We build transfer and feed axes for a large press-line manufacturer, which reopens our prices every year. We need our own low-inertia AC servo motor, in place of bought ones, for the fast axes of those machines.

1. Rating: 3.3 kW. 10.5 N m continuous at 3,000 rpm, 32 N m peak, top speed 6,000 rpm.
2. It runs from our existing 400 V class amplifier: three-phase, 8.3 A continuous, 26 A peak. The amplifier can weaken the field and handles overload. No brake.
3. Rotor inertia at most 16 kg cm2, since the axes start and stop all day.
4. Position feedback is absolute, 18 bits a turn, and keeps its turn count on the amplifier's battery. A fitter must be able to change it without disturbing the motor's bearings.
5. Machine side: 130 mm square flange, corners within a 165 mm circle; pilot 110 h7, 3 mm high; four M8 bolts on a 145 mm circle. Plain shaft 28 h6, 50 mm usable, standing out 55 mm. Gearbox oil may lie against the shaft opening.
6. The shaft end carries 980 N across and 490 N along, either way.
7. At most 240 mm behind the mounting face, no wider than the flange, and at most 60 mm above the body for connections, plugs left out. At most 15 kg.
8. IP67 with plugs fitted, except where the shaft passes. Surroundings up to 40 C, with coolant splash and no forced air.
9. Our cables stay: a four-pin power plug, shell size 18, thread 1 1/8-18, entering from the side and turned 30 degrees toward the shaft end; and a ten-pin round encoder plug.
10. 6,000 a year. This is a middle-priced product: cost counts at every price round, but a failed axis stops a press line.
11. We are a motor works that winds and machines. Dedicated tools are acceptable if this volume pays for them. The final line has no measuring gear, so nothing may be shimmed or selected there.

# The design

**What the numbers ask for**

1. **Torque, current and voltage.** 10.5 N m from 8.3 A means 1.27 N m per ampere. At 3,000 rpm that gives 1.27 x 314 / 3 = 133 V a phase, or 230 V between lines, which suits a 400 V supply. Over about 4,400 rpm the amplifier has to weaken the field.

2. **Shaft loads.** The bearing centres lie 16 and 159 mm behind the mounting face, 143 mm apart. With 980 N at the shaft's tip, 71 mm ahead of the front bearing, that bearing takes 980 x 214 / 143 = 1,470 N and the rear one 490 N.

**A rotor between two limits**

3. **Diameter.** The rotor is 63.6 mm across its wrap and 108 mm long. Rated torque then asks for 10.5 / (2 x 0.000343 m3) = 15 kPa of shear in the air gap, reasonable for a motor without a fan. At equal shear, length falls with the square of diameter.
   - A 74 mm rotor would be shorter, but its inertia would rise to about 14 x (74 / 63.6)² = 19 kg cm2, over the limit.
   - A 54 mm rotor would need a 150 mm stack, and the body would grow from 213 to about 255 mm, also over.

4. **Magnets.** Eight poles face twelve teeth. Such a motor cogs 24 times a turn, every 15 degrees, so the magnets form two rows offset by 7.5 degrees, which cancels the main ripple. At 6,000 rpm each 24 g magnet pulls outward with 0.0242 x 0.029 x 628² = 277 N. A 0.3 mm glass-yarn wrap holds them at about 22 MPa (8 x 277 N / 2π over 54 x 0.3 mm), a fraction of its strength, and leaves a 0.7 mm gap in the 65 mm bore.

5. **Cores on the shaft.** Two sintered cores are pressed against a collar from opposite ends, so neither is dragged over the other's seat. The loosest fit, 0.018 mm, gives about 18 MPa and holds about 240 N m per core at a friction of 0.12. A key would only add unbalance. Brass rings at both ends take the balancing drillings.

**Copper in, heat out**

6. **Winding.** A closed stator ring needs a winding nozzle inside every slot, which costs copper room. Here each lamination is a chain of twelve teeth hinged at the rim. Opened flat, the teeth stand about 16 mm apart at their tips and can be wound in layers: 31 turns of 1.4 mm wire, four coils in series a phase. A phase has about 35 m of wire, 0.55 ohm hot, so rated copper loss is 3 x 8.3² x 0.55 = 114 W.

7. **Frame.** It is extruded 6061-T6. A cast frame with 1 degree of draft would leave 2.4 mm a side to turn away over 135 mm. The frame is shrunk onto the stator with 0.14 to 0.285 mm. At 105 C the aluminium gives back 0.12 mm. The 0.02 mm left still holds about 200 N m (3 mm wall, friction 0.15), so there is no dowel. Shrinking distorts the frame, so both bracket registers are bored afterwards, true to the stator's bore.

**Holding the shaft as it warms**

8. **Bearings.** The front 6206 locates the shaft, so inward thrust goes straight into the flange, and outward thrust through the seal cover and its screws. Its outer ring is clamped by the seal cover, its inner ring by a shoulder and a circlip. The rear 6204 slides. With an 80 C rise the frame outgrows the shaft by about 0.13 mm; a wave washer giving 160 N follows this and loses only some 11 N. No shims are needed. An O-ring in the rear seat resists creep.

9. **Shaft.** C45, weakest at the 28.6 mm circlip groove: 980 N x 63 mm / 2,297 mm3 = 27 MPa. Even a notch factor of 4 makes that 108 MPa, against some 250 that C45 endures in rotating bending. The surface needs hardening under the seal, which isn't specified yet; the lip sees 9.4 m/s at top speed, so the seal is fluororubber.

**An encoder that comes off by itself**

10. **Own spindle.** A disc on the motor shaft would save two bearings and a coupling. But one count of 18 bits is 0.36 micrometres at the 15 mm track, and the rear bearing's seat has 0.02 mm of play. The encoder therefore has its own spindle on two preloaded 688 bearings and an Oldham coupling with sprung fingers. A wrongly turned coupling holds the encoder 2 mm proud, so the fitter sees it. The 0.45 mm gap between disc and mask is meant to absorb scatter without setting; the tolerances have to be summed.

**Keeping water out and wires still**

11. **Joints.** O-rings seal both spigots, the seal cover and the encoder cover. Gaskets seal the hood and both receptacles. The hood's 2 mm gasket stops at 1.55 mm on metal ledges.

12. **Connections.** A separate hood gives the 30 degree heading, which would complicate the rear bracket's die. Three 2.5 mm2 leads run from the connection ring through a moulded comb, which takes pull off their solder joints. The earth lead goes to the rear bracket.

**How the pieces are made**

- Both brackets, seal cover, hood, encoder base and encoder cover: die-cast A380, with seats, faces, grooves, holes and threads machined. They need draft, even walls and pockets cored into the thick places.
- Laminations: M400-50A from a progressive die, 216 a motor.
- Rotor cores and coupling hubs: pressed and sintered, so their outlines are prisms.
- Insulators and lead holder: moulded PBT-GF30. Coupling slider: PPS-GF40.
- Slot liners and hood gasket: die-cut.
- Connection ring and encoder board: FR4 circuit boards.
- Shaft, brass rings and encoder spindle: turned; the shaft's seats are ground.
- Bought: magnets, wire, bearings, seals, washers, receptacles, disc and electronics.

**Order of assembly**

1. Bond the stack, open it, fit liners and insulators, wind, close and weld it. Add ring and lead holder, then varnish.
2. Heat the frame to 200 C, insert the stator from the rear up to its shoulder, and bore the registers.
3. Press the cores and then the heated rings onto the shaft, bond and wrap the magnets, balance.
4. Fit the rear bearing, coupling hub, front bracket, front bearing, circlip and seal cover; slide the rotor in.
5. Fit the rear bracket with washer and O-rings, drawing the leads through its pad. Add the hood and solder the receptacle.
6. Drop in the slider, turn the shaft until the encoder seats, bolt it on, store its offset and close the cover.

Service reverses step 6 only; a new or refitted encoder needs its offset stored again.

**Check against the brief**

1. Rating: to be tested. Estimates are 11.1 N m at 8.3 A and 32.4 N m at 26 A, so peak torque has only 1 % in hand. Magnet scatter can use that up: the stack must grow, and length and inertia leave room. Field weakening to 6,000 rpm is still to be calculated.
2. Amplifier: covered by the same test. The receptacle is rated 23 A, so 26 A must stay as brief as its maker allows.
3. Inertia: met, about 14 of 16 kg cm2 (cores 5.8, magnets 3.4, shaft 2.4, balance rings 1.3, the rest small).
4. Feedback: 1,024 lines divided by 256 give 18 bits; accuracy and turn counting on the battery to be tested. Separate exchange: met.
5. Machine side: sizes met (flange 130 within 165, pilot 110 h7 x 3, holes on 145, shaft 28 h6 x 50, 55 out); oil tightness to be tested.
6. Shaft loads: met for strength. Bearing life is the weak spot. Outward thrust plus preload makes an equivalent load near 1.9 kN on the front bearing, and (19.5 / 1.9)³ million turns is about 6,000 hours at 3,000 rpm with full load throughout. The buyer must give the duty and life wanted; more hours need a larger front bearing, such as a 6306.
7. Space: met, 213 of 240 mm long, 53 of 60 mm above the body, within the flange's width. Mass: met, about 13 of 15 kg.
8. IP67 and running at 40 C: to be tested, once iron loss is added to the 114 W and the temperature rise worked out.
9. Power plug and heading: met. The encoder receptacle has ten pins; its fit to the existing plug is to be tested.
10. Cost: not costed.
11. No shims or selection on the final line: met. Disc and board are centred earlier, when the encoder is built. Tool payback: not costed.

Two more points stay open. The winding has no temperature sensor, so its protection rests on the amplifier, whose trip must be matched to the winding's heating. At the tightest fit the frame is estimated at 228 MPa under its grooves, close to yield; shallower grooves or a narrower rim tolerance must lower that, and it needs a test.

design.py (build123d, millimetres) builds the pieces and their assembly, and ends with product, the parts list, where each made piece names the folder of its shop programs. Its other words: bodies: what moves as one, the first standing still; joins: how the copies of a body hold; joints: a tree, each at 0 in the pose drawn; cables: drawn only; order: each copy with the way it comes from, and how far; show: about six seconds of the product at work; stands: false if it is held, hung or bolted down; mounted: what a wall, door or bench holds; in_place: wound, tied or threaded where it sits; carries: the load of its use; yearly: how many are made in a year; spec: the ratings, loads, sizes and flows of such a product; drives: what moves each axis; tolerances: datums, sizes and fits that matter, by piece. Part 1 of 3:

FILE: design.py
"""Low-inertia AC servo motor: 130 mm flange, 3.3 kW, 10.5 N m at 3,000 rpm, 400 V class, no brake.

Round pieces are built about z, which points to the rear; y is up. A station is a distance behind the mounting face.
Each die casting is built as cast, and then machined.
"""

import functools
import math

from build123d import *


# ---- Casting and threads
STOCK = 0.6  # left on cast faces for machining
DRAFT_OUT, DRAFT_IN, DRAFT_DEEP = 1.5, 3, 2
EDGE = 0.5  # lead-in chamfers
PITCH = {2.5: 0.45, 3: 0.5, 4: 0.7, 5: 0.8}
CLEARANCE = {2.5: 2.7, 3: 3.2, 4: 4.5, 5: 5.5}
HEAD = {2.5: (4.5, 2), 3: (5.5, 2.5), 4: (7, 3), 5: (8.5, 4)}  # ISO 4762: diameter, key
LOCK_WASHER = {4: (7, 1.2), 5: (8.8, 1.6)}  # DIN 7980: diameter, thickness
DRILL_POINT = 140
GASKET_T, GASKET_GAP = 1, 0.8  # the receptacles' gaskets, free and squeezed
HOOD_GASKET_T, HOOD_GASKET_GAP = 2, 1.55  # sheet 0.2 under size is still squeezed by 14 %

# ---- Mounting face: 130 flange, pilot 110 h7, four M8 on PCD 145
FLANGE, FLANGE_CORNER_D, FLANGE_T, FLANGE_R = 130, 165, 12, 3
MOUNT_PCD, MOUNT_HOLE = 145, 9
PILOT_D, PILOT_H, PILOT_PLAY, PILOT_BAND = 110, 3, 0.02, 0.035
AXIS_HEIGHT = FLANGE / 2
BODY_LENGTH = 213
TIE_PCD, TIE_M, FRONT_TIE_ANGLE = 137, 5, 30  # the screws that tie the brackets to the frame
TIE_LENGTH, REAR_TIE_ANGLE = 20, 60
NOTCH_W, NOTCH_DEPTH = 13, 7.5

# ---- Bearings: bore, outside, width
FRONT_BEARING, REAR_BEARING, SMALL_BEARING = (30, 62, 16), (20, 47, 14), (8, 16, 5)
FRONT_BEARING_AT, REAR_BEARING_AT, BALLS = 8, 152, 9
FRONT_SEAT_PLAY, REAR_SEAT_PLAY = 0.01, 0.02  # the rear bearing slides as the shaft warms
CREEP_RING, CREEP_GROOVE = (47, 2), (50.4, 2.6)  # an O-ring keeps its outer ring from creeping round; the groove's floor and width
WAVE_HIGH, BEARING_GAP = 2.2, 0.9  # working heights of the wave washers: behind the rear bearing, and between the encoder's two
WAVE, SMALL_WAVE = (39.2, 46.6, 0.6, WAVE_HIGH), (12.8, 15.6, 0.2, BEARING_GAP)  # bore, outside, sheet, height
CIRCLIP_T, CIRCLIP_GROOVE, CIRCLIP_SLOT = 1.5, 28.6, 1.6  # DIN 471, 30 x 1.5
CIRCLIP_LUG, CIRCLIP_B, CIRCLIP_HOLE, CIRCLIP_WIDE, CIRCLIP_GAP = 5, 3.5, 2, 4, 4.2

# ---- Seal cover
COVER_D, COVER_T, COVER_AT, RECESS_D = 89, 7.5, 5, 90
COVER_PCD, COVER_M, COVER_SCREW, COVER_TAP = 77, 4, 12, 10.5
SCALLOP_W, SCALLOP_DEPTH, SCALLOP_R, COVER_EDGE_R = 11.5, 4.5, 2, 1
POCKET_IN, POCKET_OUT, POCKET_DEPTH, POCKET_R, POCKET_DRAFT = 25.5, 40.5, 4, 3, 10
POCKET_RIB, POCKET_ARM = 4, 20.5  # metal between the pockets of a pair, and round a screw
SEAL_D, SEAL_OD, SEAL_W, SEAL_GRIP = 30, 45, 7, 0.25  # ISO 6194: the rubber case is larger than its bore
SEAL_RIB, SEAL_RIB_AT, SEAL_RIB_PAIRS, SEAL_RIB_FIRST, SEAL_RIB_GAP = (2.4, 0.8, 3), 19.5, 8, 30, 2.6  # moulded ribs in the seal's open side
SEAL_LIP_D, CLAMP_D = 41, 55  # the seal's stop, and the bore of both shoulders on the outer ring
COVER_RING = (62, 1.5)  # O-ring, bore and cord
COVER_NIP = 0.15  # the cover meets the outer ring this much before its seat, and so clamps it

# ---- Frame
FRAME_AT, FRAME_L = 16, 135
RECESS_AT, RECESS_R, LUG_R = 42, 12, 1.5  # corner recesses for the mounting bolts
TOP_GROOVES, TOP_GROOVE_FIRST, TOP_GROOVE_PITCH, TOP_GROOVE_W, GROOVE_DEPTH = 4, 10.5, 5.2, 3, 2.5
SIDE_GROOVE_AT, SIDE_GROOVE_W = 24, 5
FRAME_RAW_BORE, FRAME_FRONT_BORE, FRAME_REAR_BORE, FRAME_REAR_BORE_L, FRAME_TAP = 117.5, 119, 121, 6.5, 15
SPIGOT_L, SPIGOT_PLAY, SPIGOT_BORE = 5.5, 0.04, 112.6
FRAME_CORD, RING_GROOVE_W, RING_GROOVE_DEPTH, RING_GROOVE_AT = 2, 2.6, 1.55, 1.4
FRONT_RING_D, REAR_RING_D, RING_LEAD_IN = 115, 117, (0.6, 1.3)  # O-ring bores, a little under their grooves

# ---- Inside of the front bracket
FRONT_WEB, FRONT_HUB_D, FRONT_HUB_END, FRONT_BOSS_END, FRONT_RIB_END = 9, 69, 26, 20, 16
FRONT_HUB_BEVEL = 2  # leaves 3 mm of air to the coil ends
RIB_T, BOSS_D, CORE_FLOOR = 3.5, 9, 3.5
FRONT_GUTTER, FRONT_CORE_FLOOR, CORE_FROM, LUG_RIM = 3, 6, 10, 2.3
LUG_CORE_TO, EAR_CORE = (25, 39), (45, 59.8, 5)
COLLAR_CORE, COLLAR_MOUTH = (63, -47, 9.5, 4.2), (64, -46.5, 5, 6.8)  # radius, first angle, span, width

# ---- Stator
SLOTS, STATOR_OD, STATOR_BORE = 12, 120, 65
SHRINK_FIT, STATOR_BAND = 0.23, 0.055  # the aluminium frame loses 0.12 of it at 105 C; the die holds the rim within the band, each way
SHEET_T, SHEETS, STACK_AT = 0.5, 216, 35  # stacked to height within 0.5, so the count varies; 2.5 stays free behind the stack
STACK = SHEETS * SHEET_T
TOOTH_W, TIP_BACK, YOKE_AT, SLOT_MOUTH, SLOT_R = 10.5, 34.5, 51.5, 3.5, 0.5
JOINT_W, HINGE_HOLE, HINGE_WEB, WELD_GROOVE = 0.02, 1.5, 0.7, (3, 1)  # the yoke is sheared between the teeth; the groove, wide and deep
PEG_D, PEG_HOLE, PEG_L, PEG_AT = 2.5, 2.6, 2.5, 51
LINER_T, LINER_OVER, LINER_R, LINER_FLAPS = 0.25, 3, 0.3, (7, 15)
LINER_GAP, LINER_PLAY = 0.1, 0.03  # from the slot's middle to the outer flap, and between the layers
SADDLE_H, SADDLE_R, SADDLE_POCKET = 4, 1, (12, 6.5, 2.2)
INNER_WALL, OUTER_WALL = (1.6, 14, 7.5), (1.8, 24, 13)  # thick, wide, high
WIRE_D, TURNS, COIL_START, COIL_FINISH = 1.4, 31, 37, 49.5  # in layers of 10, 10, 8 and 3; four coils in series, star
RING_OD, RING_ID, BOARD_T = 109, 68, 1.6
PHASE_PAD_AT, PHASE_ANGLES, PHASE_HOLE, COIL_HOLE = 37.5, (315, 345, 375), 2.3, 1.7
HOLDER_ANGLE, HOLDER_SPAN, HOLDER_T, HOLDER_H = 45, (35, 53), 2.5, 11.5  # the comb that holds the phase leads
HOLDER_PEGS, HOLDER_PEG_D, HOLDER_PEG_L, HOLDER_HOLE, HOLDER_THROAT = (37.5, 50.5), 1.8, 2.2, 2, 2.2  # the throat is wider than a lead's strands

# ---- Rotor
SHAFT_D, SHAFT_PLAY, SHAFT_BAND, SHAFT_OUT, SHAFT_USABLE, SHAFT_CHAMFER = 28, 0.007, 0.013, 55, 50, 1  # shaft end 28 h6 x 50, plain
CENTRE_D, CENTRE_DRILL, CENTRE_DEPTH = 4, 2, 5
COLLAR_D, COLLAR_L, CORE_SEAT_D, RING_SEAT_D, REAR_SHOULDER_D = 40, 2, 38, 36, 26  # steps down both ways from a collar between the cores
RELIEF_L, RELIEF_DEPTH, RELIEF_R = 2, 0.2, 0.6
CORE_FIT, BEARING_FIT, BALANCE_FIT = 0.06, 0.012, 0.08  # interference on the diameter: the cores H7/s6; hot brass loses 0.03 of it
POLES, CORE_D, ROW_SKEW, CORE_RIB_W, CORE_RIB_H = 8, 56, 7.5, 1.5, 0.8
ROW_L = STACK / 2
MAGNET_T, MAGNET_EDGE, MAGNET_PLAY, WRAP_T = 3.5, 1.4, 0.1, 0.3
BALANCE_D, BALANCE_T = 62, 6

# ---- Rear bracket
REAR_AT, REAR_L, REAR_WALL = FRAME_AT + FRAME_L, 36, 3.5
REAR_HUB_D, REAR_HUB_FROM, REAR_LIP_D, REAR_LIP_T = 57, 0.5, 39, 3
REAR_NOTCH_FLOOR, REAR_BOSS_FROM, REAR_RIB_FROM = 7, 21, 26
REAR_RIM, REAR_SHELL, CORE_WALL = 3.2, 1.2, 2  # the corners are cored from the back
PAST_SCREW, PAD_SKIN, PAD_RIB = [(43, 53), (23, 36)], 11.5, 4.5
PAD_OFFSET, PAD_H = 14, 3
LEAD_WAY, LEAD_WAY_R = (38, 25), 3
EARTH_AT, EARTH_FACE, EARTH_TURN, EARTH_SCREW, EARTH_TAP = (16, -39), 24, 25, 10, 8.3
LUG_HOLE, LUG_B, LUG_T, LUG_L, LUG_TUBE, LUG_BORE, LUG_BARREL = 4.3, 8, 1.6, 18, 4.2, 2.6, 7

# ---- Connector hood: the body is turned on its foot, and the receptacle looks along its -x
FOOT_W, FOOT_L, FOOT_T, FOOT_R = 55, REAR_L, 4.5, 3
FOOT_SCREWS, FOOT_M, FOOT_SCREW, FOOT_TAP = (45, 25), 4, 14, 8
FOOT_CHANNEL = 50  # the gasket lies between two ledges that stop the squeeze
HOOD_TURN, HOOD_H, HOOD_W, HOOD_FACE, HOOD_BACK = 30, 48, 37, 20, 21
HOOD_KINK, HOOD_KINK_R, HOOD_TOP_BACK, HOOD_CROWN_R, HOOD_EDGE_R = 23, 7, 10.5, 7, 2.5
HOOD_WALL, HOOD_DRAFT = 3, 1
HOOD_ROOM = [(-17, 8), (-17, -7.5), (-4, -15), (18, -15), (18, 7), (4, 15), (-5, 15)]  # leaves the gasket a land of 3
HOOD_SEAT_FROM, POWER_AT, POWER_HOLE, POWER_HOLE_DEPTH = 11, 30, 26, 18

# ---- Receptacles. Power: waterproof, to the sizes of MS3102A18-10P, thread 1 1/8-18 UNEF. Encoder: ten-pin bayonet type
POWER = dict(flange=35, t=3.2, holes=27, m=3, screw=10, tap=7, barrel=28.6, front=19, bore=24.5, tail=25.4, rear=7, pin=2.4, cup=3.6, cup_l=6,
             pins=[(3.3 * x, 3.3 * y) for x, y in ((1, 1), (1, -1), (-1, -1), (-1, 1))])  # insert 18-10: A to D, clockwise from the key on the mating face
SIGNAL = dict(flange=21, t=2, holes=15.5, m=2.5, screw=8, tap=6, barrel=14, front=13, bore=11.5, tail=11, rear=7, pin=0.8, cup=1.2, cup_l=3,
              pins=[(2.2 * (k - (n - 1) / 2), y) for n, y in ((3, -2.2), (4, 0), (3, 2.2)) for k in range(n)])

# ---- Oldham coupling
HUB_D, HUB_T, WING_W, WING_R = 14, 3.5, 5, 15
HUB_BORE, HUB_FLAT, HUB_PLAY = 7, 3, 0.06  # a flat drives each hub, and retaining compound fills the play
STUB_D, STUB_FLAT = HUB_BORE - HUB_PLAY, HUB_FLAT - HUB_PLAY / 2
SLIDER_D, SLIDER_T, SLIDER_HOLE, SLIDER_FLOAT = 36, 1.6, 10, 0.5
SLIDER_WALL, SLIDER_H, SLIDER_LEAD_IN, GUARD_R = 1.5, 3, 0.6, 7.6  # end walls, cheeks and guards on both faces
FINGER_T, FINGER_PLAY, FINGER_SLIT = 1.1, 0.3, 1  # from the wing, and round it in the web
FINGER_PAD, FINGER_GRIP = 1.5, 0.2  # each finger is bent aside this far and presses with 5 N: a hub lifts at 0.15 N m, five times what the encoder takes
HUB_AT = REAR_BEARING_AT + REAR_BEARING[2] + EDGE
SLIDER_AT = HUB_AT + HUB_T + SLIDER_FLOAT
SPINDLE_HUB_AT = SLIDER_AT + SLIDER_T + SLIDER_FLOAT

# ---- Encoder
ENCODER_AT = REAR_AT + REAR_L
BASE_D, BASE_T, BASE_PILOT_D, BASE_PILOT_L, BASE_HUB_D, BASE_HUB_L, BASE_LIP_D = 77, 3.5, 52, 3, 22, 10, 13.5
BASE_PCD, BASE_M, BASE_SCREW, BASE_TAP = 64, 4, 14, 11.7
POST_PCD, POST_D, POST_TOP, POST_M, POST_SCREW, POST_TAP = 47, 6, 9, 2.5, 6, 5.5
SPINDLE_SHOULDER_D, TABLE_D, TABLE_T, SPACER_D = 10.4, 20, 2, 10
BOND_PLAY = 0.024  # the spindle's bearings are bonded in while the wave washer preloads them
SPINDLE_AT = ENCODER_AT - BASE_HUB_L + 2 * SMALL_BEARING[2] + BEARING_GAP
DISC_D, DISC_BORE, DISC_T, TRACK_R = 36, 12, 1, 15
DISC_PLAY = 0.2  # room to centre the disc by its own track
LED_CAN, LED_FLANGE, LED_LENS = (4.7, 3.8), (5.4, 0.4), (4, 1.2)  # TO-46: across, high
LED_HOLE, LED_LEGS, LED_PITCH, LED_WIRE_AT, LED_WIRE_HOLE, LED_PAD_HOLE = 4.8, 2, 2.5, 21, 4.5, 1
BUSH_BORE, BUSH_COLLAR_D, BUSH_COLLAR_T = 3.6, 6.5, 0.8
SENSOR, MASK_T, MASK_GAP = (5, 5, 0.9), 0.2, 0.45  # the gap takes up solder, glue and the disc's wobble; the finest track has 1,024 lines
TABLE_AT = ENCODER_AT + POST_TOP - SENSOR[2] - MASK_T - MASK_GAP - DISC_T - SPINDLE_AT
ENCODER_BOARD_D = 54
HEADER, HEADER_AT, HEADER_WAYS, HEADER_PITCH = (10.75, 4.25, 4.05), (0, 17), 6, 1.25  # JST GH
PLUG = (8.75, 2.9, 5.7)
CAP_BORE, CAP_WALL, CAP_FLANGE_D, CAP_FLANGE_T, CAP_EAR_R, CAP_R = 77.6, 2.5, 92, 4, 5.5, 4
CAP_PCD, CAP_M, CAP_SCREW, CAP_TAP = 100, 4, 12, 8.5
CAP_RING = (82, 2)  # O-ring, bore and cord
CAP_GROOVE = (CAP_RING[0], CAP_RING[0] + 2.7 * CAP_RING[1], 0.75 * CAP_RING[1])  # inside, outside, depth
CAP_L = BODY_LENGTH - ENCODER_AT
CAP_PAD_W, CAP_PAD_AT, SIGNAL_AT, SIGNAL_HOLE, SIGNAL_HOLE_DEPTH = 24, 47, 12, 12, 12

# ---- Leads
POWER_LEAD_D, SIGNAL_LEAD_D = 2.6, 0.8  # 2.5 mm2 and 0.1 mm2, PTFE
PHASE_LANES, EARTH_LANE, LEAD_RISE, HOLDER_RUN = (48.5, 44, 39.5), 52, 8.5, 8  # radii; the phase leads' height over the ring, and their straight each side of the holder
EARTH_LANE_FROM, LANE_STEP, LANE_END = 345, 30, 360 + 75  # the bow before the hood lets the receptacle draw out for soldering
SIGNAL_LOOP = (18, -29, 9)  # aside, below and above the plug: the cover lifts off far enough to reach it

UP = (Align.CENTER, Align.CENTER, Align.MIN)
DOWN = (Align.CENTER, Align.CENTER, Align.MAX)
BESIDE = (Align.MIN, Align.CENTER, Align.MIN)
QUARTERS = (0, 90, 180, 270)


def tan(degrees):
    return math.tan(math.radians(degrees))


def polar(radius, degrees):
    return radius * math.cos(math.radians(degrees)), radius * math.sin(math.radians(degrees))


def circle_of(pcd, first, count=4):
    return [polar(pcd / 2, first + 360 / count * k) for k in range(count)]


def corners_of(wide, high):
    return [(sx * wide / 2, sy * high / 2) for sx, sy in ((1, 1), (-1, 1), (-1, -1), (1, -1))]


def outline(points, plane=Plane.XY):
    """A sketch through corners (x, y) or (x, y, radius)."""
    with BuildSketch(plane) as shape:
        Polygon(*[p[:2] for p in points], align=None)
        for x, y, radius in (p for p in points if len(p) == 3):
            fillet(shape.vertices().sort_by_distance((x, y, 0))[0], radius)
    return shape.sketch


def half_section(points):
    """Half a section through the axis, in (radius, z)."""
    return outline(points, Plane.XZ)


def cleared(profile, z):
    """All that a turning tool takes off between its profile and the plane z."""
    return half_section([*profile, (profile[-1][0], z), (profile[0][0], z)])


def ring_section(bore, outside, z0, z1):
    return half_section([(bore / 2, z0), (outside / 2, z0), (outside / 2, z1), (bore / 2, z1)])


def drill_depth(m, tapped):
    return tapped + 2 * PITCH[m]


@functools.cache
def tapped_hole(m, depth):
    """A blind thread that goes down from z = 0."""
    core, floor = (m - PITCH[m]) / 2, drill_depth(m, depth)
    with BuildPart() as hole:
        revolve(half_section([(0, 0), (m / 2 + 0.2, 0), (m / 2, -0.2), (m / 2, -depth), (core, -depth), (core, -floor), (0, -floor - core / tan(DRILL_POINT / 2))]), Axis.Z)
    return hole.part


@functools.cache
def peg(d, length, slope):
    """A drafted boss or core pin, d across at z = 0."""
    with BuildPart() as cone:
        Cone(d / 2, d / 2 - length * tan(slope), length, align=UP)
    return cone.part


@functools.cache
def notch(wide, depth, slope):
    """A screw's notch: round about the origin, open toward +x, and wide at z = 0."""
    with BuildPart() as cut:
        with BuildSketch():
            with Locations((wide, 0)):
                SlotCenterToCenter(2 * wide, wide)
        extrude(amount=depth, taper=slope)
        fillet(cut.faces().sort_by(Axis.Z)[-1].edges(), 0.8)
    return cut.part


@functools.cache
def kidney(radius, start, span, wide, depth):
    """A curved core that takes the metal out of a thick place; wide at z = 0."""
    with BuildPart() as core:
        with BuildSketch():
            SlotArc(Edge.make_circle(radius, Plane.XY, start, start + span), wide)
        extrude(amount=depth, dir=(0, 0, 1), taper=DRAFT_DEEP)
    return core.part


@functools.cache
def rim_core(corners, radius, top, depth, slope):
    """A cored pocket that goes down from z = top: the part of a polygon that lies outside a round wall."""
    with BuildPart() as core:
        with BuildSketch(Plane.XY.offset(top)):
            add(outline(corners))
            Circle(radius, mode=Mode.SUBTRACT)
        extrude(amount=depth, dir=(0, 0, -1))
        draft(core.faces().filter_by(Axis.Z, reverse=True), Plane.XY.offset(top), -slope)
        fillet(core.edges().filter_by(lambda e: abs(e.center().Z - top + depth / 2) < 1), 1)
        fillet(core.edges().group_by(Axis.Z)[0], 0.7)
    return core.part


@functools.cache
def wall_boss(d, length):
    """A boss about the origin that runs into a wall on +x."""
    with BuildPart() as boss:
        with BuildSketch():
            Circle(d / 2)
            Rectangle(0.7 * d, d, align=(Align.MIN, Align.CENTER))
        extrude(amount=length, taper=DRAFT_IN)
    return boss.part


@functools.cache
def rib(length, high):
    with BuildPart() as wall:
        with BuildSketch():
            Rectangle(length, RIB_T + high * tan(DRAFT_IN))
        extrude(amount=high, taper=DRAFT_IN)
    return wall.part


def flipped(x, y, z, turn=0):
    """Places a feature upside down."""
    return Location((x, y, z), (0, 0, turn)) * Location((0, 0, 0), (180, 0, 0))


def spigot_profile(bore, face, way):
    """A bracket's spigot from its end to the rim of the joint face; way is the sense in which it stands out."""
    r, end = (bore - SPIGOT_PLAY) / 2, face + way * SPIGOT_L
    return [(SPIGOT_BORE / 2 - 2, end), (r - EDGE, end), (r, end - way * EDGE), (r, face), (FLANGE_CORNER_D / 2, face)]


def ring_groove(bore, face, way):
    """Floor diameter and both flanks of a spigot's O-ring groove."""
    return bore - 2 * RING_GROOVE_DEPTH, face + way * RING_GROOVE_AT, face + way * (RING_GROOVE_AT + RING_GROOVE_W)


# ======================================================================== front bracket
FRONT_TIES = circle_of(TIE_PCD, FRONT_TIE_ANGLE)
MOUNT_HOLES = circle_of(MOUNT_PCD, 45)
COVER_SCREWS = circle_of(COVER_PCD, 45)
FRONT_SEAT_R, FRONT_SHOULDER = (FRONT_BEARING[1] + FRONT_SEAT_PLAY) / 2, FRONT_BEARING_AT + FRONT_BEARING[2]
COVER_RING_R, COVER_RING_FLOOR = FRONT_SEAT_R + 2.1, COVER_AT - COVER_NIP + 0.8 * COVER_RING[1]
PILOT_R = (PILOT_D - PILOT_PLAY) / 2
PILOT_PROFILE = [(RECESS_D / 2 - 2, -PILOT_H), (PILOT_R - EDGE, -PILOT_H), (PILOT_R, EDGE - PILOT_H), (PILOT_R, 0), (FLANGE_CORNER_D / 2 + 1, 0)]
FRONT_BORE_PROFILE = [
    (RECESS_D / 2 + 0.3, -PILOT_H), (RECESS_D / 2, 0.3 - PILOT_H), (RECESS_D / 2, COVER_AT), (COVER_RING_R, COVER_AT), (COVER_RING_R, COVER_RING_FLOOR),
    (FRONT_SEAT_R + 0.3, COVER_RING_FLOOR), (FRONT_SEAT_R, COVER_RING_FLOOR + 0.3), (FRONT_SEAT_R, FRONT_SHOULDER), (CLAMP_D / 2 - 1, FRONT_SHOULDER),
]
FRONT_SPIGOT = spigot_profile(FRAME_FRONT_BORE, FRAME_AT, 1)
FRONT_GROOVE = ring_groove(FRAME_FRONT_BORE, FRAME_AT, 1)
FRONT_NOTCHES = [Location((x, y, -STOCK), (0, 0, 90 * k)) for k, (x, y) in enumerate(FRONT_TIES)]


@functools.cache
def flange_blank():
    with BuildPart() as blank:
        with BuildSketch(Plane.XY.offset(-STOCK)) as face:
            Rectangle(FLANGE, FLANGE)
            Circle(FLANGE_CORNER_D / 2, mode=Mode.INTERSECT)
            fillet(face.vertices(), FLANGE_R)
        extrude(amount=FRAME_AT + 2 * STOCK, taper=DRAFT_OUT)
    return blank.part


@functools.cache
def front_casting():
    nose, joint, end = -PILOT_H - STOCK, FRAME_AT + STOCK, FRAME_AT + SPIGOT_L + STOCK
    pilot, spigot, recess, seat = PILOT_D / 2 + STOCK, FRAME_FRONT_BORE / 2 + STOCK, RECESS_D / 2 - STOCK, FRONT_SEAT_R - STOCK / 2
    wall, hub, side = SPIGOT_BORE / 2, FRONT_HUB_D / 2, FLANGE / 2 - LUG_RIM
    with BuildPart() as casting:
        add(flange_blank())
        with BuildSketch(Plane.XY.offset(joint).reverse()):  # room for the heads of the mounting bolts
            with GridLocations(2 * RECESS_AT + 60, 2 * RECESS_AT + 60, 2, 2):
                RectangleRounded(60, 60, RECESS_R)
        extrude(amount=joint - FLANGE_T, taper=DRAFT_IN, mode=Mode.SUBTRACT)
        revolve(half_section([(0, nose), (pilot - 0.2, nose), (pilot, -STOCK), (0, -STOCK)]), Axis.Z)
        revolve(half_section([(0, joint), (spigot + 0.1, joint), (spigot - 0.2, end), (hub + 1, end), (hub + 1, FRONT_HUB_END - FRONT_HUB_BEVEL - 1),
                         (hub - FRONT_HUB_BEVEL, FRONT_HUB_END), (0, FRONT_HUB_END)]), Axis.Z)
        revolve(half_section([(hub - tan(DRAFT_IN), FRONT_HUB_END + 1), (hub + (FRONT_HUB_END - FRONT_WEB) * tan(DRAFT_IN), FRONT_WEB, 1.5), (recess + 3, FRONT_WEB, 2), (recess + 5.5, FRONT_GUTTER, 1.5),
                         (wall - (end - FRONT_GUTTER) * tan(DRAFT_DEEP), FRONT_GUTTER, 1), (wall + 5 * tan(DRAFT_DEEP), end + 5)]), Axis.Z, mode=Mode.SUBTRACT)
        with Locations((0, 0, FRONT_GUTTER - 1)):
            with PolarLocations((hub + wall) / 2, 8, 22.5):
                add(rib(wall - hub + 2, FRONT_RIB_END - FRONT_GUTTER + 1))
        with Locations([Location((x, y, FRONT_WEB - 1), (0, 0, 225 + turn)) for (x, y), turn in zip(COVER_SCREWS, QUARTERS)]):
            add(wall_boss(BOSS_D, FRONT_BOSS_END - FRONT_WEB + 1))
        revolve(half_section([(0, nose), (recess + 0.2, nose), (recess - 0.3, COVER_AT - STOCK, 1), (seat, COVER_AT - STOCK), (seat - 0.7, FRONT_SHOULDER - STOCK, 1), (CLAMP_D / 2 + 0.1, FRONT_SHOULDER - STOCK),
                         (CLAMP_D / 2 - 0.1, FRONT_HUB_END), (0, FRONT_HUB_END)]), Axis.Z, mode=Mode.SUBTRACT)
        with Locations(FRONT_NOTCHES):
            add(notch(NOTCH_W, NOTCH_DEPTH + STOCK, DRAFT_IN), mode=Mode.SUBTRACT)
        with Locations([flipped(x, y, FLANGE_T) for x, y in MOUNT_HOLES]):
            add(peg(MOUNT_HOLE - 0.4, FLANGE_T + STOCK, DRAFT_IN), mode=Mode.SUBTRACT)
        with PolarLocations(0, 4):  # cored from the back
            for near, far in ((CORE_FROM, LUG_CORE_TO[0]), (-LUG_CORE_TO[1], -CORE_FROM)):
                add(rim_core(((0, near), (side, near), (side, far), (0, far)), spigot + STOCK, joint, joint - FRONT_CORE_FLOOR, DRAFT_DEEP), mode=Mode.SUBTRACT)
        with Locations([flipped(0, 0, joint, turn) for turn in QUARTERS]):
            add([kidney(*COLLAR_CORE, joint - FRONT_CORE_FLOOR), kidney(*COLLAR_MOUTH, joint - FLANGE_T)], mode=Mode.SUBTRACT)
        with Locations([(x, y, 0) for x, y in corners_of(2 * EAR_CORE[0], 2 * EAR_CORE[1]) + corners_of(2 * EAR_CORE[1], 2 * EAR_CORE[0])]):
            with Locations(flipped(0, 0, FLANGE_T)):
                add(peg(EAR_CORE[2], FLANGE_T - FRONT_CORE_FLOOR, DRAFT_IN), mode=Mode.SUBTRACT)
    return casting.part


def make_front_bracket():
    with BuildPart() as bracket:
        add(front_casting())
        revolve(cleared(PILOT_PROFILE, -10), Axis.Z, mode=Mode.SUBTRACT)
        revolve(half_section([(0, -PILOT_H), *FRONT_BORE_PROFILE, (0, FRONT_SHOULDER)]), Axis.Z, mode=Mode.SUBTRACT)
        revolve(cleared(FRONT_SPIGOT, 30), Axis.Z, mode=Mode.SUBTRACT)
        revolve(ring_section(FRONT_GROOVE[0], STATOR_OD + 2, *FRONT_GROOVE[1:]), Axis.Z, mode=Mode.SUBTRACT)
        with Locations([flipped(x, y, 0) for x, y in MOUNT_HOLES]):
            CounterSinkHole(MOUNT_HOLE / 2, MOUNT_HOLE / 2 + EDGE, FRAME_AT, 90)
        with Locations(FRONT_TIES):
            Hole(CLEARANCE[TIE_M] / 2)
        with Locations([flipped(x, y, COVER_AT) for x, y in COVER_SCREWS]):
            add(tapped_hole(COVER_M, COVER_TAP), mode=Mode.SUBTRACT)
    return bracket.part


# ======================================================================== seal cover: z = 0 is the floor of its recess in the bracket
COVER_SPIGOT_R, COVER_SPIGOT_L = FRONT_SEAT_R - 0.03, FRONT_BEARING_AT - COVER_AT
COVER_BACK_PROFILE = [(CLAMP_D / 2 - 2, COVER_SPIGOT_L), (COVER_SPIGOT_R - EDGE, COVER_SPIGOT_L), (COVER_SPIGOT_R, COVER_SPIGOT_L - EDGE), (COVER_SPIGOT_R, -COVER_NIP), (COVER_D / 2 + 2, -COVER_NIP)]
SEAL_BORE_PROFILE = [(SEAL_OD / 2 + 0.4, -COVER_T), (SEAL_OD / 2, 1 - COVER_T), (SEAL_OD / 2, SEAL_W - COVER_T), (SEAL_LIP_D / 2, SEAL_W - COVER_T), (SEAL_LIP_D / 2, 2)]


@functools.cache
def cover_pocket():
    arm = POCKET_ARM / math.sqrt(2)
    with BuildPart() as pocket:
        with BuildSketch(Plane.XY.offset(-COVER_T)) as mouth:
            Circle(POCKET_OUT)
            Circle(POCKET_IN, mode=Mode.SUBTRACT)
            Polygon((POCKET_RIB / 2, arm + POCKET_RIB / 2), (COVER_D, COVER_D + arm), (POCKET_RIB / 2, COVER_D + arm), align=None, mode=Mode.INTERSECT)
            fillet(mouth.vertices(), POCKET_R)
        extrude(amount=POCKET_DEPTH, dir=(0, 0, 1), taper=POCKET_DRAFT)
        fillet(pocket.faces().sort_by(Axis.Z)[-1].edges(), 1)
    return pocket.part


@functools.cache
def cover_casting():
    rim, bore = COVER_D / 2, SEAL_OD / 2 - STOCK
    with BuildPart() as casting:
        revolve(half_section([(0, -COVER_T), (rim - 0.15, -COVER_T), (rim + 0.15, STOCK), (0, STOCK)]), Axis.Z)
        with Locations((0, 0, -COVER_T)):
            with PolarLocations(COVER_PCD / 2, 4, 45):
                add(notch(SCALLOP_W, SCALLOP_DEPTH, 5), mode=Mode.SUBTRACT)
        fillet(casting.edges().filter_by(lambda e: abs(e.bounding_box().min.Z + COVER_T) < 0.01 and e.bounding_box().size.Z > 1 and math.hypot(e.center().X, e.center().Y) > rim - 1 and abs(e.center().Y) > 1), SCALLOP_R)
        with PolarLocations(0, 4):
            add([cover_pocket(), cover_pocket().mirror(Plane.YZ)], mode=Mode.SUBTRACT)
        fillet([e for wire in casting.faces().sort_by(Axis.Z)[0].inner_wires() for e in wire.edges()], COVER_EDGE_R)
        fillet(casting.faces().sort_by(Axis.Z)[0].outer_wire().edges(), 0.7)
        revolve(half_section([(0, STOCK), (COVER_SPIGOT_R + STOCK + 0.1, STOCK), (COVER_SPIGOT_R + STOCK - 0.1, COVER_SPIGOT_L + STOCK), (0, COVER_SPIGOT_L + STOCK)]), Axis.Z)
        revolve(half_section([(0, -COVER_T), (bore + 0.2, -COVER_T), (bore - 0.2, SEAL_W - COVER_T - STOCK), (SEAL_LIP_D / 2 - STOCK, SEAL_W - COVER_T - STOCK), (SEAL_LIP_D / 2 - STOCK - 0.2, 1),
                         (CLAMP_D / 2 - 0.3, 1, 0.8), (CLAMP_D / 2, COVER_SPIGOT_L + STOCK), (0, COVER_SPIGOT_L + STOCK)]), Axis.Z, mode=Mode.SUBTRACT)
        with Locations([flipped(x, y, STOCK) for x, y in COVER_SCREWS]):
            add(peg(CLEARANCE[COVER_M] + 0.4, COVER_T - SCALLOP_DEPTH + STOCK, DRAFT_IN), mode=Mode.SUBTRACT)
    return casting.part


def make_seal_cover():
    with BuildPart() as cover:
        add(cover_casting())
        revolve(cleared(COVER_BACK_PROFILE, 10), Axis.Z, mode=Mode.SUBTRACT)
        revolve(half_section([(0, -COVER_T), *SEAL_BORE_PROFILE, (0, 2)]), Axis.Z, mode=Mode.SUBTRACT)
    return cover.part


# ======================================================================== frame: z = 0 is its front end
FRAME_SCREWS = FRONT_TIES + circle_of(TIE_PCD, REAR_TIE_ANGLE)
FRAME_LEAD_IN = [(FRAME_REAR_BORE / 2 + RING_LEAD_IN[0], FRAME_L), (FRAME_REAR_BORE / 2, FRAME_L - RING_LEAD_IN[1])]
FRAME_FRONT_LEAD_IN = [(FRAME_FRONT_BORE / 2 + RING_LEAD_IN[0], 0), (FRAME_FRONT_BORE / 2, RING_LEAD_IN[1])]
FRAME_BORE_PROFILE = [*FRAME_LEAD_IN, (FRAME_REAR_BORE / 2, FRAME_L - FRAME_REAR_BORE_L), (STATOR_OD / 2, FRAME_L - FRAME_REAR_BORE_L - 1),
                      (STATOR_OD / 2, STACK_AT - FRAME_AT), (FRAME_FRONT_BORE / 2, STACK_AT - FRAME_AT)]


@functools.cache
def frame_extrusion():
    with BuildSketch() as profile:
        Rectangle(FLANGE, FLANGE)
        with GridLocations(2 * RECESS_AT + 60, 2 * RECESS_AT + 60, 2, 2):
            RectangleRounded(60, 60, RECESS_R, mode=Mode.SUBTRACT)
        fillet([v for v in profile.vertices() if max(abs(v.X), abs(v.Y)) > FLANGE / 2 - 0.1], LUG_R)
        with GridLocations(2 * TOP_GROOVE_FIRST + (TOP_GROOVES - 1) * TOP_GROOVE_PITCH, FLANGE, 2, 2):
            with GridLocations(TOP_GROOVE_PITCH, 0, TOP_GROOVES, 1):
                RectangleRounded(TOP_GROOVE_W, 2 * GROOVE_DEPTH, 0.8, mode=Mode.SUBTRACT)
        with GridLocations(FLANGE, 2 * SIDE_GROOVE_AT, 2, 2):
            RectangleRounded(2 * GROOVE_DEPTH, SIDE_GROOVE_W, 0.8, mode=Mode.SUBTRACT)
        Circle(FRAME_RAW_BORE / 2, mode=Mode.SUBTRACT)
    return profile.sketch


def make_frame():
    with BuildPart() as frame:
        extrude(frame_extrusion(), amount=FRAME_L, dir=(0, 0, 1))
        revolve(half_section([(0, FRAME_L), *FRAME_BORE_PROFILE, *FRAME_FRONT_LEAD_IN[::-1], (0, 0)]), Axis.Z, mode=Mode.SUBTRACT)
        with Locations([flipped(x, y, 0) for x, y in FRAME_SCREWS[:4]] + [Location((x, y, FRAME_L)) for x, y in FRAME_SCREWS[4:]]):
            add(tapped_hole(TIE_M, FRAME_TAP), mode=Mode.SUBTRACT)
    return frame.part


# ======================================================================== rear bracket: z = 0 is its joint with the frame
REAR_TIES = circle_of(TIE_PCD, REAR_TIE_ANGLE)
BASE_SCREWS, CAP_SCREWS = circle_of(BASE_PCD, 0), circle_of(CAP_PCD, 45)
PAD_TOP = FLANGE / 2 + PAD_H
PAD = Plane((-PAD_OFFSET, PAD_TOP, REAR_L / 2), x_dir=(-1, 0, 0), z_dir=(0, 1, 0))
FOOT_HOLES = corners_of(*FOOT_SCREWS)
REAR_SEAT_R, REAR_FLOOR = (REAR_BEARING[1] + REAR_SEAT_PLAY) / 2, REAR_BEARING_AT + REAR_BEARING[2] + WAVE_HIGH - REAR_AT
REAR_SPIGOT = spigot_profile(FRAME_REAR_BORE, 0, -1)
REAR_GROOVE = ring_groove(FRAME_REAR_BORE, 0, -1)
CREEP_RING_AT = REAR_BEARING_AT + REAR_BEARING[2] * 3 / 4  # beside the balls' track
SEAT_GROOVE = (CREEP_GROOVE[0], *(CREEP_RING_AT - REAR_AT + side * CREEP_GROOVE[1] / 2 for side in (-1, 1)))
REAR_BORE_PROFILE = [(REAR_SEAT_R + EDGE, REAR_HUB_FROM), (REAR_SEAT_R, REAR_HUB_FROM + EDGE), (REAR_SEAT_R, REAR_FLOOR), (REAR_LIP_D / 2, REAR_FLOOR), (REAR_LIP_D / 2, REAR_FLOOR + REAR_LIP_T + 1)]
REAR_REGISTER_PROFILE = [(BASE_PILOT_D / 2 + EDGE, REAR_L), (BASE_PILOT_D / 2, REAR_L - EDGE), (BASE_PILOT_D / 2, REAR_L - BASE_PILOT_L - 1), (BASE_PILOT_D / 2 - 2, REAR_L - BASE_PILOT_L - 1)]


@functools.cache
def lead_way():
    """The side core that opens the pad for the leads, with pins that start the four screw holes."""
    with BuildPart() as core:
        with BuildSketch(PAD.offset(2).reverse()):
            RectangleRounded(*LEAD_WAY, LEAD_WAY_R)
        extrude(amount=PAD_TOP - 44, taper=DRAFT_DEEP)
        with Locations(PAD.offset(2).reverse()):
            with Locations(FOOT_HOLES):
                add(peg(FOOT_M - PITCH[FOOT_M], FOOT_TAP + 1, DRAFT_DEEP))
            Box(FOOT_W, FOOT_L, FOOT_L, align=DOWN)
    return core.part


@functools.cache
def rear_room():
    """The hollow between the rear bracket's wall and its hub."""
    nose, floor, wall, hub = -SPIGOT_L - STOCK, REAR_L - REAR_WALL, SPIGOT_BORE / 2, REAR_HUB_D / 2
    with BuildPart() as room:
        revolve(half_section([(0, nose), (wall, nose), (wall - (floor - nose) * tan(DRAFT_OUT), floor, 1.5), (hub + (floor - REAR_HUB_FROM) * tan(DRAFT_IN), floor, 2), (hub, REAR_HUB_FROM), (0, REAR_HUB_FROM)]), Axis.Z)
    return room.part


def corner_cores():
    """Pockets between the round inner wall and the eight sides; metal stays round the screws and under the pad."""
    back, side, flat = REAR_L + STOCK, FLANGE / 2 - REAR_RIM, RECESS_AT - REAR_RIM * tan(22.5)
    before, behind = REAR_TIES[0][0] - NOTCH_W / 2 - CORE_WALL, PAST_SCREW[0][0]
    pad_from, clear, under = (FOOT_W - CORE_WALL) / 2 - PAD_OFFSET, PAD_OFFSET + LEAD_WAY[0] / 2 + CORE_WALL, PAD_TOP - PAD_SKIN
    past_screw = [(behind, side + flat - behind), *PAST_SCREW]
    core = lambda *corners: rim_core(corners, SPIGOT_BORE / 2 + REAR_SHELL, back, back - CORE_FLOOR, DRAFT_OUT)
    corner = core((0, CORE_FROM), (side, CORE_FROM), (side, flat), *past_screw)
    under_pad = core((0, clear), (under, clear), (under, clear + PAD_RIB), (side - 1, flat + 1), *past_screw)
    narrow = [core((first, 0), (before, 0), (before, side), (first, side)) for first in (pad_from, CORE_FROM, CORE_FROM, CORE_FROM)]
    return [pocket.rotate(Axis.Z, turn) for pockets in ((corner, under_pad, corner, corner), narrow) for pocket, turn in zip(pockets, QUARTERS)]


@functools.cache
def rear_casting():
    nose, back, floor = -SPIGOT_L - STOCK, REAR_L + STOCK, REAR_L - REAR_WALL
    spigot, seat, lip, register = FRAME_REAR_BORE / 2 + STOCK, REAR_SEAT_R - STOCK / 2, REAR_FLOOR + REAR_LIP_T, BASE_PILOT_D / 2 - STOCK
    half, flat, left, right, top = FLANGE / 2, RECESS_AT, -PAD_OFFSET - FOOT_W / 2 - 0.5, -PAD_OFFSET + FOOT_W / 2 + 0.5, PAD_TOP + 1.3
    with BuildPart() as casting:
        extrude(outline([(half, flat, 3), (flat, half, 3), (right, half), (right, top), (left, top), (left, half), (-half, flat, 3), (-half, -flat, 3), (-flat, -half, 3), (flat, -half, 3), (half, -flat, 3)],
                        Plane.XY.offset(-STOCK)), amount=back + STOCK, taper=DRAFT_OUT)
        revolve(half_section([(0, nose), (spigot - 0.2, nose), (spigot + 0.1, -STOCK), (0, -STOCK)]), Axis.Z)
        add(rear_room(), mode=Mode.SUBTRACT)
        with Locations([flipped(*polar((REAR_HUB_D + SPIGOT_BORE) / 4, a), floor + 1, a) for a in (0, 45, 135, 180, 225, 270, 315)]):
            add(rib((SPIGOT_BORE - REAR_HUB_D) / 2, floor + 1 - REAR_RIB_FROM))
        with Locations([flipped(x, y, floor + 1, 180 + turn) for (x, y), turn in zip(BASE_SCREWS, QUARTERS)]):
            add(wall_boss(BOSS_D, floor + 1 - REAR_BOSS_FROM))
        with Locations([flipped(x, y, floor + 1, 45 + turn) for (x, y), turn in zip(CAP_SCREWS, QUARTERS)]):
            add(wall_boss(BOSS_D, floor + 1 - REAR_BOSS_FROM - 3))
        with Locations(flipped(*EARTH_AT, floor + 1)):
            add(peg(BOSS_D + 0.5, floor + 1 - EARTH_FACE, DRAFT_IN))
        revolve(half_section([(0, REAR_HUB_FROM), (seat, REAR_HUB_FROM), (seat - 0.7, REAR_FLOOR - STOCK, 1), (REAR_LIP_D / 2 - STOCK, REAR_FLOOR - STOCK), (REAR_LIP_D / 2 - STOCK - 0.3, lip),
                         (register - 0.6, lip, 1.5), (register + 0.2, back), (0, back)]), Axis.Z, mode=Mode.SUBTRACT)
        with Locations([flipped(x, y, back, 90 + 90 * k) for k, (x, y) in enumerate(REAR_TIES)]):
            add(notch(NOTCH_W, back - REAR_NOTCH_FLOOR, DRAFT_DEEP), mode=Mode.SUBTRACT)
        add(corner_cores(), mode=Mode.SUBTRACT)
        add(lead_way(), mode=Mode.SUBTRACT)
    return casting.part


def make_rear_bracket():
    with BuildPart() as bracket:
        add(rear_casting())
        revolve(cleared(REAR_SPIGOT, -10), Axis.Z, mode=Mode.SUBTRACT)
        revolve(ring_section(REAR_GROOVE[0], FRAME_REAR_BORE + 2, *REAR_GROOVE[1:]), Axis.Z, mode=Mode.SUBTRACT)
        revolve(half_section([(0, REAR_HUB_FROM), *REAR_BORE_PROFILE, (0, REAR_BORE_PROFILE[-1][1])]), Axis.Z, mode=Mode.SUBTRACT)
        revolve(ring_section(REAR_LIP_D, *SEAT_GROOVE), Axis.Z, mode=Mode.SUBTRACT)
        revolve(cleared([*REAR_REGISTER_PROFILE[::-1], (FLANGE, REAR_L)], REAR_L + 5), Axis.Z, mode=Mode.SUBTRACT)
        with Locations(PAD):
            Box(FLANGE, FLANGE, 5, align=UP, mode=Mode.SUBTRACT)
            with Locations(FOOT_HOLES):
                add(tapped_hole(FOOT_M, FOOT_TAP), mode=Mode.SUBTRACT)
        with Locations(REAR_TIES):
            Hole(CLEARANCE[TIE_M] / 2)
        with Locations([(x, y, REAR_L) for x, y in BASE_SCREWS]):
            add(tapped_hole(BASE_M, BASE_TAP), mode=Mode.SUBTRACT)
        with Locations([(x, y, REAR_L) for x, y in CAP_SCREWS]):
            add(tapped_hole(CAP_M, CAP_TAP), mode=Mode.SUBTRACT)
        with Locations(flipped(*EARTH_AT, EARTH_FACE)):
            add(tapped_hole(4, EARTH_TAP), mode=Mode.SUBTRACT)
    return bracket.part


# ======================================================================== connector hood: z = 0 is the face that lies on its gasket
HOOD_HOLES = [tuple(Vector(*p).rotate(Axis.Z, -HOOD_TURN))[:2] for p in FOOT_HOLES]
HOOD_SOLE = -HOOD_GASKET_GAP - STOCK
POWER_SEAT = Plane((-HOOD_FACE, 0, POWER_AT), x_dir=(0, -1, 0), z_dir=(-1, 0, 0))


def hood_side(inset, crown):
    """The hood seen from the side: flat top, sloping back."""
    slope = math.degrees(math.atan2(HOOD_BACK - HOOD_TOP_BACK, HOOD_H - HOOD_KINK))
    top = HOOD_TOP_BACK - inset * tan(45 - slope / 2)
    return outline([(-40, -5), (top + (HOOD_H - inset + 5) * tan(slope), -5), (top, HOOD_H - inset, crown), (-40, HOOD_H - inset)], Plane.XZ)


@functools.cache
def hood_room():
    with BuildPart() as room:
        extrude(outline([(x, y, 3) for x, y in HOOD_ROOM], Plane.XY.offset(HOOD_SOLE)), amount=HOOD_H, taper=DRAFT_OUT)
        extrude(hood_side(HOOD_WALL, HOOD_CROWN_R - HOOD_WALL), amount=HOOD_W, both=True, mode=Mode.INTERSECT)
    return room.part


@functools.cache
def hood_casting():
    front = -HOOD_FACE - STOCK / 2 - HOOD_H * tan(HOOD_DRAFT)
    with BuildPart() as casting:
        extrude(outline([(front, -HOOD_W / 2), (HOOD_BACK, -HOOD_W / 2), (HOOD_BACK, HOOD_W / 2), (front, HOOD_W / 2)], Plane.XY.offset(HOOD_SOLE)), amount=HOOD_H + 5, taper=HOOD_DRAFT)
        extrude(hood_side(0, HOOD_CROWN_R), amount=HOOD_W, both=True, mode=Mode.INTERSECT)
        fillet(casting.edges().sort_by_distance((HOOD_BACK, 0, HOOD_KINK))[0], HOOD_KINK_R)
        fillet(casting.edges().filter_by(lambda e: abs(e.center().Y) > 1 and e.center().Z > 0 and e.center().X > 1 - HOOD_FACE), HOOD_EDGE_R)
        with BuildSketch(Plane.XY.offset(HOOD_SOLE)):
            RectangleRounded(FOOT_W, FOOT_L, FOOT_R, rotation=-HOOD_TURN)
        extrude(amount=FOOT_T - HOOD_SOLE, taper=DRAFT_DEEP)
        add(hood_room(), mode=Mode.SUBTRACT)
        with Locations(POWER_SEAT.offset(2).reverse()):
            add(peg(POWER_HOLE + 1, POWER_HOLE_DEPTH + 2, DRAFT_IN), mode=Mode.SUBTRACT)
    return casting.part


def make_connector_hood():
    with BuildPart() as hood:
        add(hood_casting())
        with Locations((0, 0, -HOOD_GASKET_GAP)):
            Box(100, 100, 5, align=DOWN, mode=Mode.SUBTRACT)
        Box(FOOT_CHANNEL, 100, 5, rotation=(0, 0, -HOOD_TURN), align=DOWN, mode=Mode.SUBTRACT)
        with Locations(POWER_SEAT):
            with Locations((0, HOOD_SEAT_FROM - POWER_AT)):
                Box(2 * HOOD_W, HOOD_H, 5, align=(Align.CENTER, Align.MIN, Align.MIN), mode=Mode.SUBTRACT)
            with Locations(corners_of(POWER["holes"], POWER["holes"])):
                add(tapped_hole(POWER["m"], POWER["tap"]), mode=Mode.SUBTRACT)
        with Locations(HOOD_HOLES):
            Cylinder(CLEARANCE[FOOT_M] / 2, FOOT_T, align=UP, mode=Mode.SUBTRACT)
    return hood.part


def make_hood_gasket():
    with BuildPart() as gasket:
        with BuildSketch():
            Rectangle(FOOT_CHANNEL - 0.4, FOOT_L)
            RectangleRounded(*LEAD_WAY, 2 * LEAD_WAY_R, mode=Mode.SUBTRACT)
            with GridLocations(FOOT_SCREWS[0] + FOOT_M, FOOT_SCREWS[1], 2, 2):
                SlotCenterToCenter(FOOT_M, FOOT_M + 0.2, mode=Mode.SUBTRACT)
        extrude(amount=HOOD_GASKET_T)
    return gasket.part


# ======================================================================== stator
SLOT_HALF = 180 / SLOTS


def slot_corners():
    """One flank of the slot on +x: the end of the tooth's tip, its root under the tip, its root in the yoke, and the slot's middle."""
    tip = (TIP_BACK * math.sin(math.radians(SLOT_HALF)) - SLOT_MOUTH / 2) / math.cos(math.radians(SLOT_HALF))
    on_tooth = [(TIP_BACK, tip), (TIP_BACK, TOOTH_W / 2), (YOKE_AT, TOOTH_W / 2), (YOKE_AT, YOKE_AT * tan(SLOT_HALF))]
    return [tuple(Vector(x, y).rotate(Axis.Z, -SLOT_HALF))[:2] for x, y in on_tooth]


@functools.cache
def slot_outline():
    """A slot with its mouth, as the punch cuts it."""
    tip, under, root, middle = slot_corners()
    flank = [(STATOR_BORE / 2 - 2, tip[1]), tip, (*under, SLOT_R), (*root, SLOT_R)]
    return [*flank, middle, *[(x, -y, *r) for x, y, *r in flank[::-1]]]

HINGE_AT = (STATOR_OD + SHRINK_FIT - HINGE_HOLE) / 2 - HINGE_WEB
JOINTS = [SLOT_HALF + 360 / SLOTS * k for k in range(SLOTS)]  # the first is welded, the others are hinges


def weld_groove():
    """The notch in the rim on +x that sinks the closing weld below the frame's bore."""
    side, rim, floor = WELD_GROOVE[0] / 2, STATOR_OD / 2 + 1, STATOR_OD / 2 - WELD_GROOVE[1]
    return [(rim, side), (floor, side, SLOT_R), (floor, -side, SLOT_R), (rim, -side)]


@functools.cache
def make_stator_lamination():
    """Twelve tooth segments in a chain, hinged at the rim: the stack opens out flat for winding, and is closed and welded."""
    with BuildPart() as lamination:
        with BuildSketch():
            Circle((STATOR_OD + SHRINK_FIT) / 2)
            Circle(STATOR_BORE / 2, mode=Mode.SUBTRACT)
            with PolarLocations(0, SLOTS, SLOT_HALF):
                add(outline(slot_outline()), mode=Mode.SUBTRACT)
                Rectangle(HINGE_AT, JOINT_W, align=(Align.MIN, Align.CENTER), mode=Mode.SUBTRACT)
            with PolarLocations(PEG_AT, SLOTS):
                Circle(PEG_HOLE / 2, mode=Mode.SUBTRACT)
            with Locations([polar(HINGE_AT, a) for a in JOINTS[1:]]):
                Circle(HINGE_HOLE / 2, mode=Mode.SUBTRACT)
            with Locations(Rotation(0, 0, JOINTS[0])):
                add(outline(weld_groove()), mode=Mode.SUBTRACT)
                Rectangle(STATOR_OD, JOINT_W, align=(Align.MIN, Align.CENTER), mode=Mode.SUBTRACT)
        extrude(amount=SHEET_T)
    return lamination.part


def beside_slot(x, gap):
    """The point at x along a tooth that lies gap short of the slot's middle."""
    return x, x * tan(SLOT_HALF) - gap / math.cos(math.radians(SLOT_HALF))


def liner_path(inset=0):
    """The corners of the liner beside the tooth on +x, from its inner flap round to its outer one; without inset, the face that lies on the iron."""
    inner, outer, flank = LINER_GAP + LINER_T + LINER_PLAY, LINER_GAP, TOOTH_W / 2 + inset
    ends = [tuple(Vector(beside_slot(x, gap)) + polar(flap, SLOT_HALF) + polar(inset, SLOT_HALF - 90))[:2]
            for x, gap, flap in ((TIP_BACK, inner, LINER_FLAPS[0]), (YOKE_AT, outer, -LINER_FLAPS[1]))]
    return [ends[0], beside_slot(TIP_BACK + inset, inner + inset), (TIP_BACK + inset, flank), (YOKE_AT - inset, flank), beside_slot(YOKE_AT - inset, outer + inset), ends[1]]


def make_slot_liner():
    """Lines one flank of a tooth. Its flaps are folded over the wound coil, which closes the slot and parts the phases; z = 0 is the middle of the stack."""
    outside, inside = [[path[0], *[(*p, radius) for p in path[1:-1]], path[-1]] for path, radius in ((liner_path(), LINER_R + LINER_T), (liner_path(LINER_T), LINER_R))]
    with BuildPart() as liner:
        extrude(outline(outside + inside[::-1]), amount=STACK / 2 + LINER_OVER, both=True)
    return liner.part


def make_tooth_insulator():
    """Covers the end of one tooth: x is outward, z = 0 lies on the stack."""
    with BuildPart() as insulator:
        with BuildSketch(Plane.YZ.offset(TIP_BACK - 0.5)) as saddle:
            Trapezoid(TOOTH_W, SADDLE_H, 89, align=(Align.CENTER, Align.MIN))
            fillet(saddle.vertices().group_by(Axis.Y)[-1], SADDLE_R)
        extrude(amount=YOKE_AT - TIP_BACK + 1)
        for (thick, wide, high), x in ((INNER_WALL, TIP_BACK - INNER_WALL[0] / 2), (OUTER_WALL, YOKE_AT + OUTER_WALL[0] / 2)):
            with BuildSketch():
                with Locations((x, 0)):
                    Rectangle(thick, wide)
            extrude(amount=high, taper=0.7)
        with BuildSketch():
            with Locations(((TIP_BACK + PEG_AT - PEG_D / 2) / 2, 0)):
                RectangleRounded(*SADDLE_POCKET[:2], SADDLE_R)
        extrude(amount=SADDLE_POCKET[2], taper=1, mode=Mode.SUBTRACT)
        with Locations(flipped(PEG_AT, 0, 0)):
            add(peg(PEG_D, PEG_L, 1))
    return insulator.part


def make_coil():
    """The body of the turns on one tooth, with both its ends; z = 0 is the middle of the stack."""
    inner, outer, core = TIP_BACK + LINER_T + LINER_PLAY, YOKE_AT - LINER_T - LINER_PLAY, TOOTH_W / 2 + LINER_T
    with BuildPart() as coil:
        for x in (inner, outer):
            build = beside_slot(x, LINER_GAP + 2 * LINER_T + 2 * LINER_PLAY)[1] - core
            with BuildSketch(Plane.YZ.offset(x)):
                RectangleRounded(2 * (core + build), STACK + 2 * (SADDLE_H + build), build + SADDLE_R)
        loft(ruled=True)
        with BuildSketch(Plane.YZ):
            RectangleRounded(2 * core, STACK + 2 * SADDLE_H, SADDLE_R)
        extrude(amount=YOKE_AT, mode=Mode.SUBTRACT)
        chamfer([e for x in (inner, outer) for e in coil.edges() if abs(e.center().X - x) < 0.01], LINER_R)
        with Locations((COIL_START, 0, STACK / 2 + SADDLE_H + WIRE_D), (COIL_FINISH, 0, STACK / 2 + SADDLE_H + WIRE_D)):
            Cylinder(WIRE_D / 2, OUTER_WALL[2] + BOARD_T + 1 - SADDLE_H - WIRE_D, align=UP)
    return coil.part


PHASE_PADS = [polar(PHASE_PAD_AT, a) for a in PHASE_ANGLES]
HOLDER_HOLES = [polar(r, HOLDER_ANGLE) for r in HOLDER_PEGS]


def make_connection_ring():
    with BuildPart() as ring:
        with BuildSketch():
            Circle(RING_OD / 2)
            Circle(RING_ID / 2, mode=Mode.SUBTRACT)
            with Locations(circle_of(2 * COIL_START, 0, SLOTS) + circle_of(2 * COIL_FINISH, 0, SLOTS)):
                Circle(COIL_HOLE / 2, mode=Mode.SUBTRACT)
            with Locations(PHASE_PADS):
                Circle(PHASE_HOLE / 2, mode=Mode.SUBTRACT)
            with Locations(HOLDER_HOLES):
                Circle(HOLDER_HOLE / 2, mode=Mode.SUBTRACT)
        extrude(amount=BOARD_T)
    return ring.part


def make_lead_holder():
    """A comb into which the three phase leads are pressed: x is outward, y = 0 stands on the connection ring."""
    with BuildPart() as holder:
        with BuildSketch() as comb:
            add(outline([(HOLDER_SPAN[0], 0), (HOLDER_SPAN[1], 0), (HOLDER_SPAN[1], HOLDER_H, 1), (HOLDER_SPAN[0], HOLDER_H, 1)]))
            with Locations([(r, LEAD_RISE) for r in PHASE_LANES]):
                Circle(POWER_LEAD_D / 2, mode=Mode.SUBTRACT)
                Rectangle(HOLDER_THROAT, HOLDER_H, align=(Align.CENTER, Align.MIN), mode=Mode.SUBTRACT)
            chamfer([v for v in comb.vertices().group_by(Axis.Y)[-1] if min(abs(v.X - r) for r in PHASE_LANES) < HOLDER_THROAT], EDGE)
        extrude(amount=HOLDER_T / 2, both=True)
        with BuildSketch(Plane.XZ):
            with Locations([(r, 0) for r in HOLDER_PEGS]):
                Circle(HOLDER_PEG_D / 2)
        extrude(amount=HOLDER_PEG_L)
        chamfer(holder.edges().group_by(Axis.Y)[0], 0.3)
    return holder.part


# ======================================================================== rotor; the shaft's z is the station
LAND_D, CIRCLIP_AT = SEAL_D - 0.03, FRONT_BEARING_AT - CIRCLIP_T
STACK_END, SHAFT_END, SEAT_STEP = STACK_AT + STACK, HUB_AT + HUB_T, 0.5  # the cores overhang their seats by the step, so that the rings bear on them
COLLAR_AT, COLLAR_END = STACK_AT + ROW_L - COLLAR_L / 2, STACK_AT + ROW_L + COLLAR_L / 2
SHAFT_SEATS = {  # ground: diameter, from, to
    "end": (SHAFT_D - SHAFT_PLAY, -SHAFT_OUT, SHAFT_USABLE - SHAFT_OUT),
    "land": (LAND_D, SHAFT_USABLE - SHAFT_OUT, FRONT_BEARING_AT - CIRCLIP_SLOT),
    "front": (FRONT_BEARING[0] + BEARING_FIT, FRONT_BEARING_AT, FRONT_SHOULDER),
    "front ring": (RING_SEAT_D + BALANCE_FIT, FRONT_SHOULDER, STACK_AT + SEAT_STEP),
    "front core": (CORE_SEAT_D + CORE_FIT, STACK_AT + SEAT_STEP, COLLAR_AT),
    "rear core": (CORE_SEAT_D + CORE_FIT, COLLAR_END, STACK_END - SEAT_STEP),
    "rear ring": (RING_SEAT_D + BALANCE_FIT, STACK_END - SEAT_STEP, STACK_END + BALANCE_T),
    "rear": (REAR_BEARING[0] + BEARING_FIT, REAR_BEARING_AT, HUB_AT),
    "stub": (STUB_D, HUB_AT, SHAFT_END),
}


def ground_seat(name, stock, way, lead_in, relief=True):
    """A seat from its lead-in (across, along) to its shoulder, with a relief there to DIN 509 E."""
    size, *ends = SHAFT_SEATS[name]
    r, (start, end), (across, along) = size / 2, ends[::way], lead_in
    points = [(r - across, start), (r + stock, start + way * along * (1 + stock / across))]
    if not relief:
        return [*points, (r + stock, end)]
    return [*points, (r + stock, end - way * (RELIEF_L + stock / tan(15))), (r - RELIEF_DEPTH, end - way * (RELIEF_L - RELIEF_DEPTH / tan(15))), (r - RELIEF_DEPTH, end, RELIEF_R)]
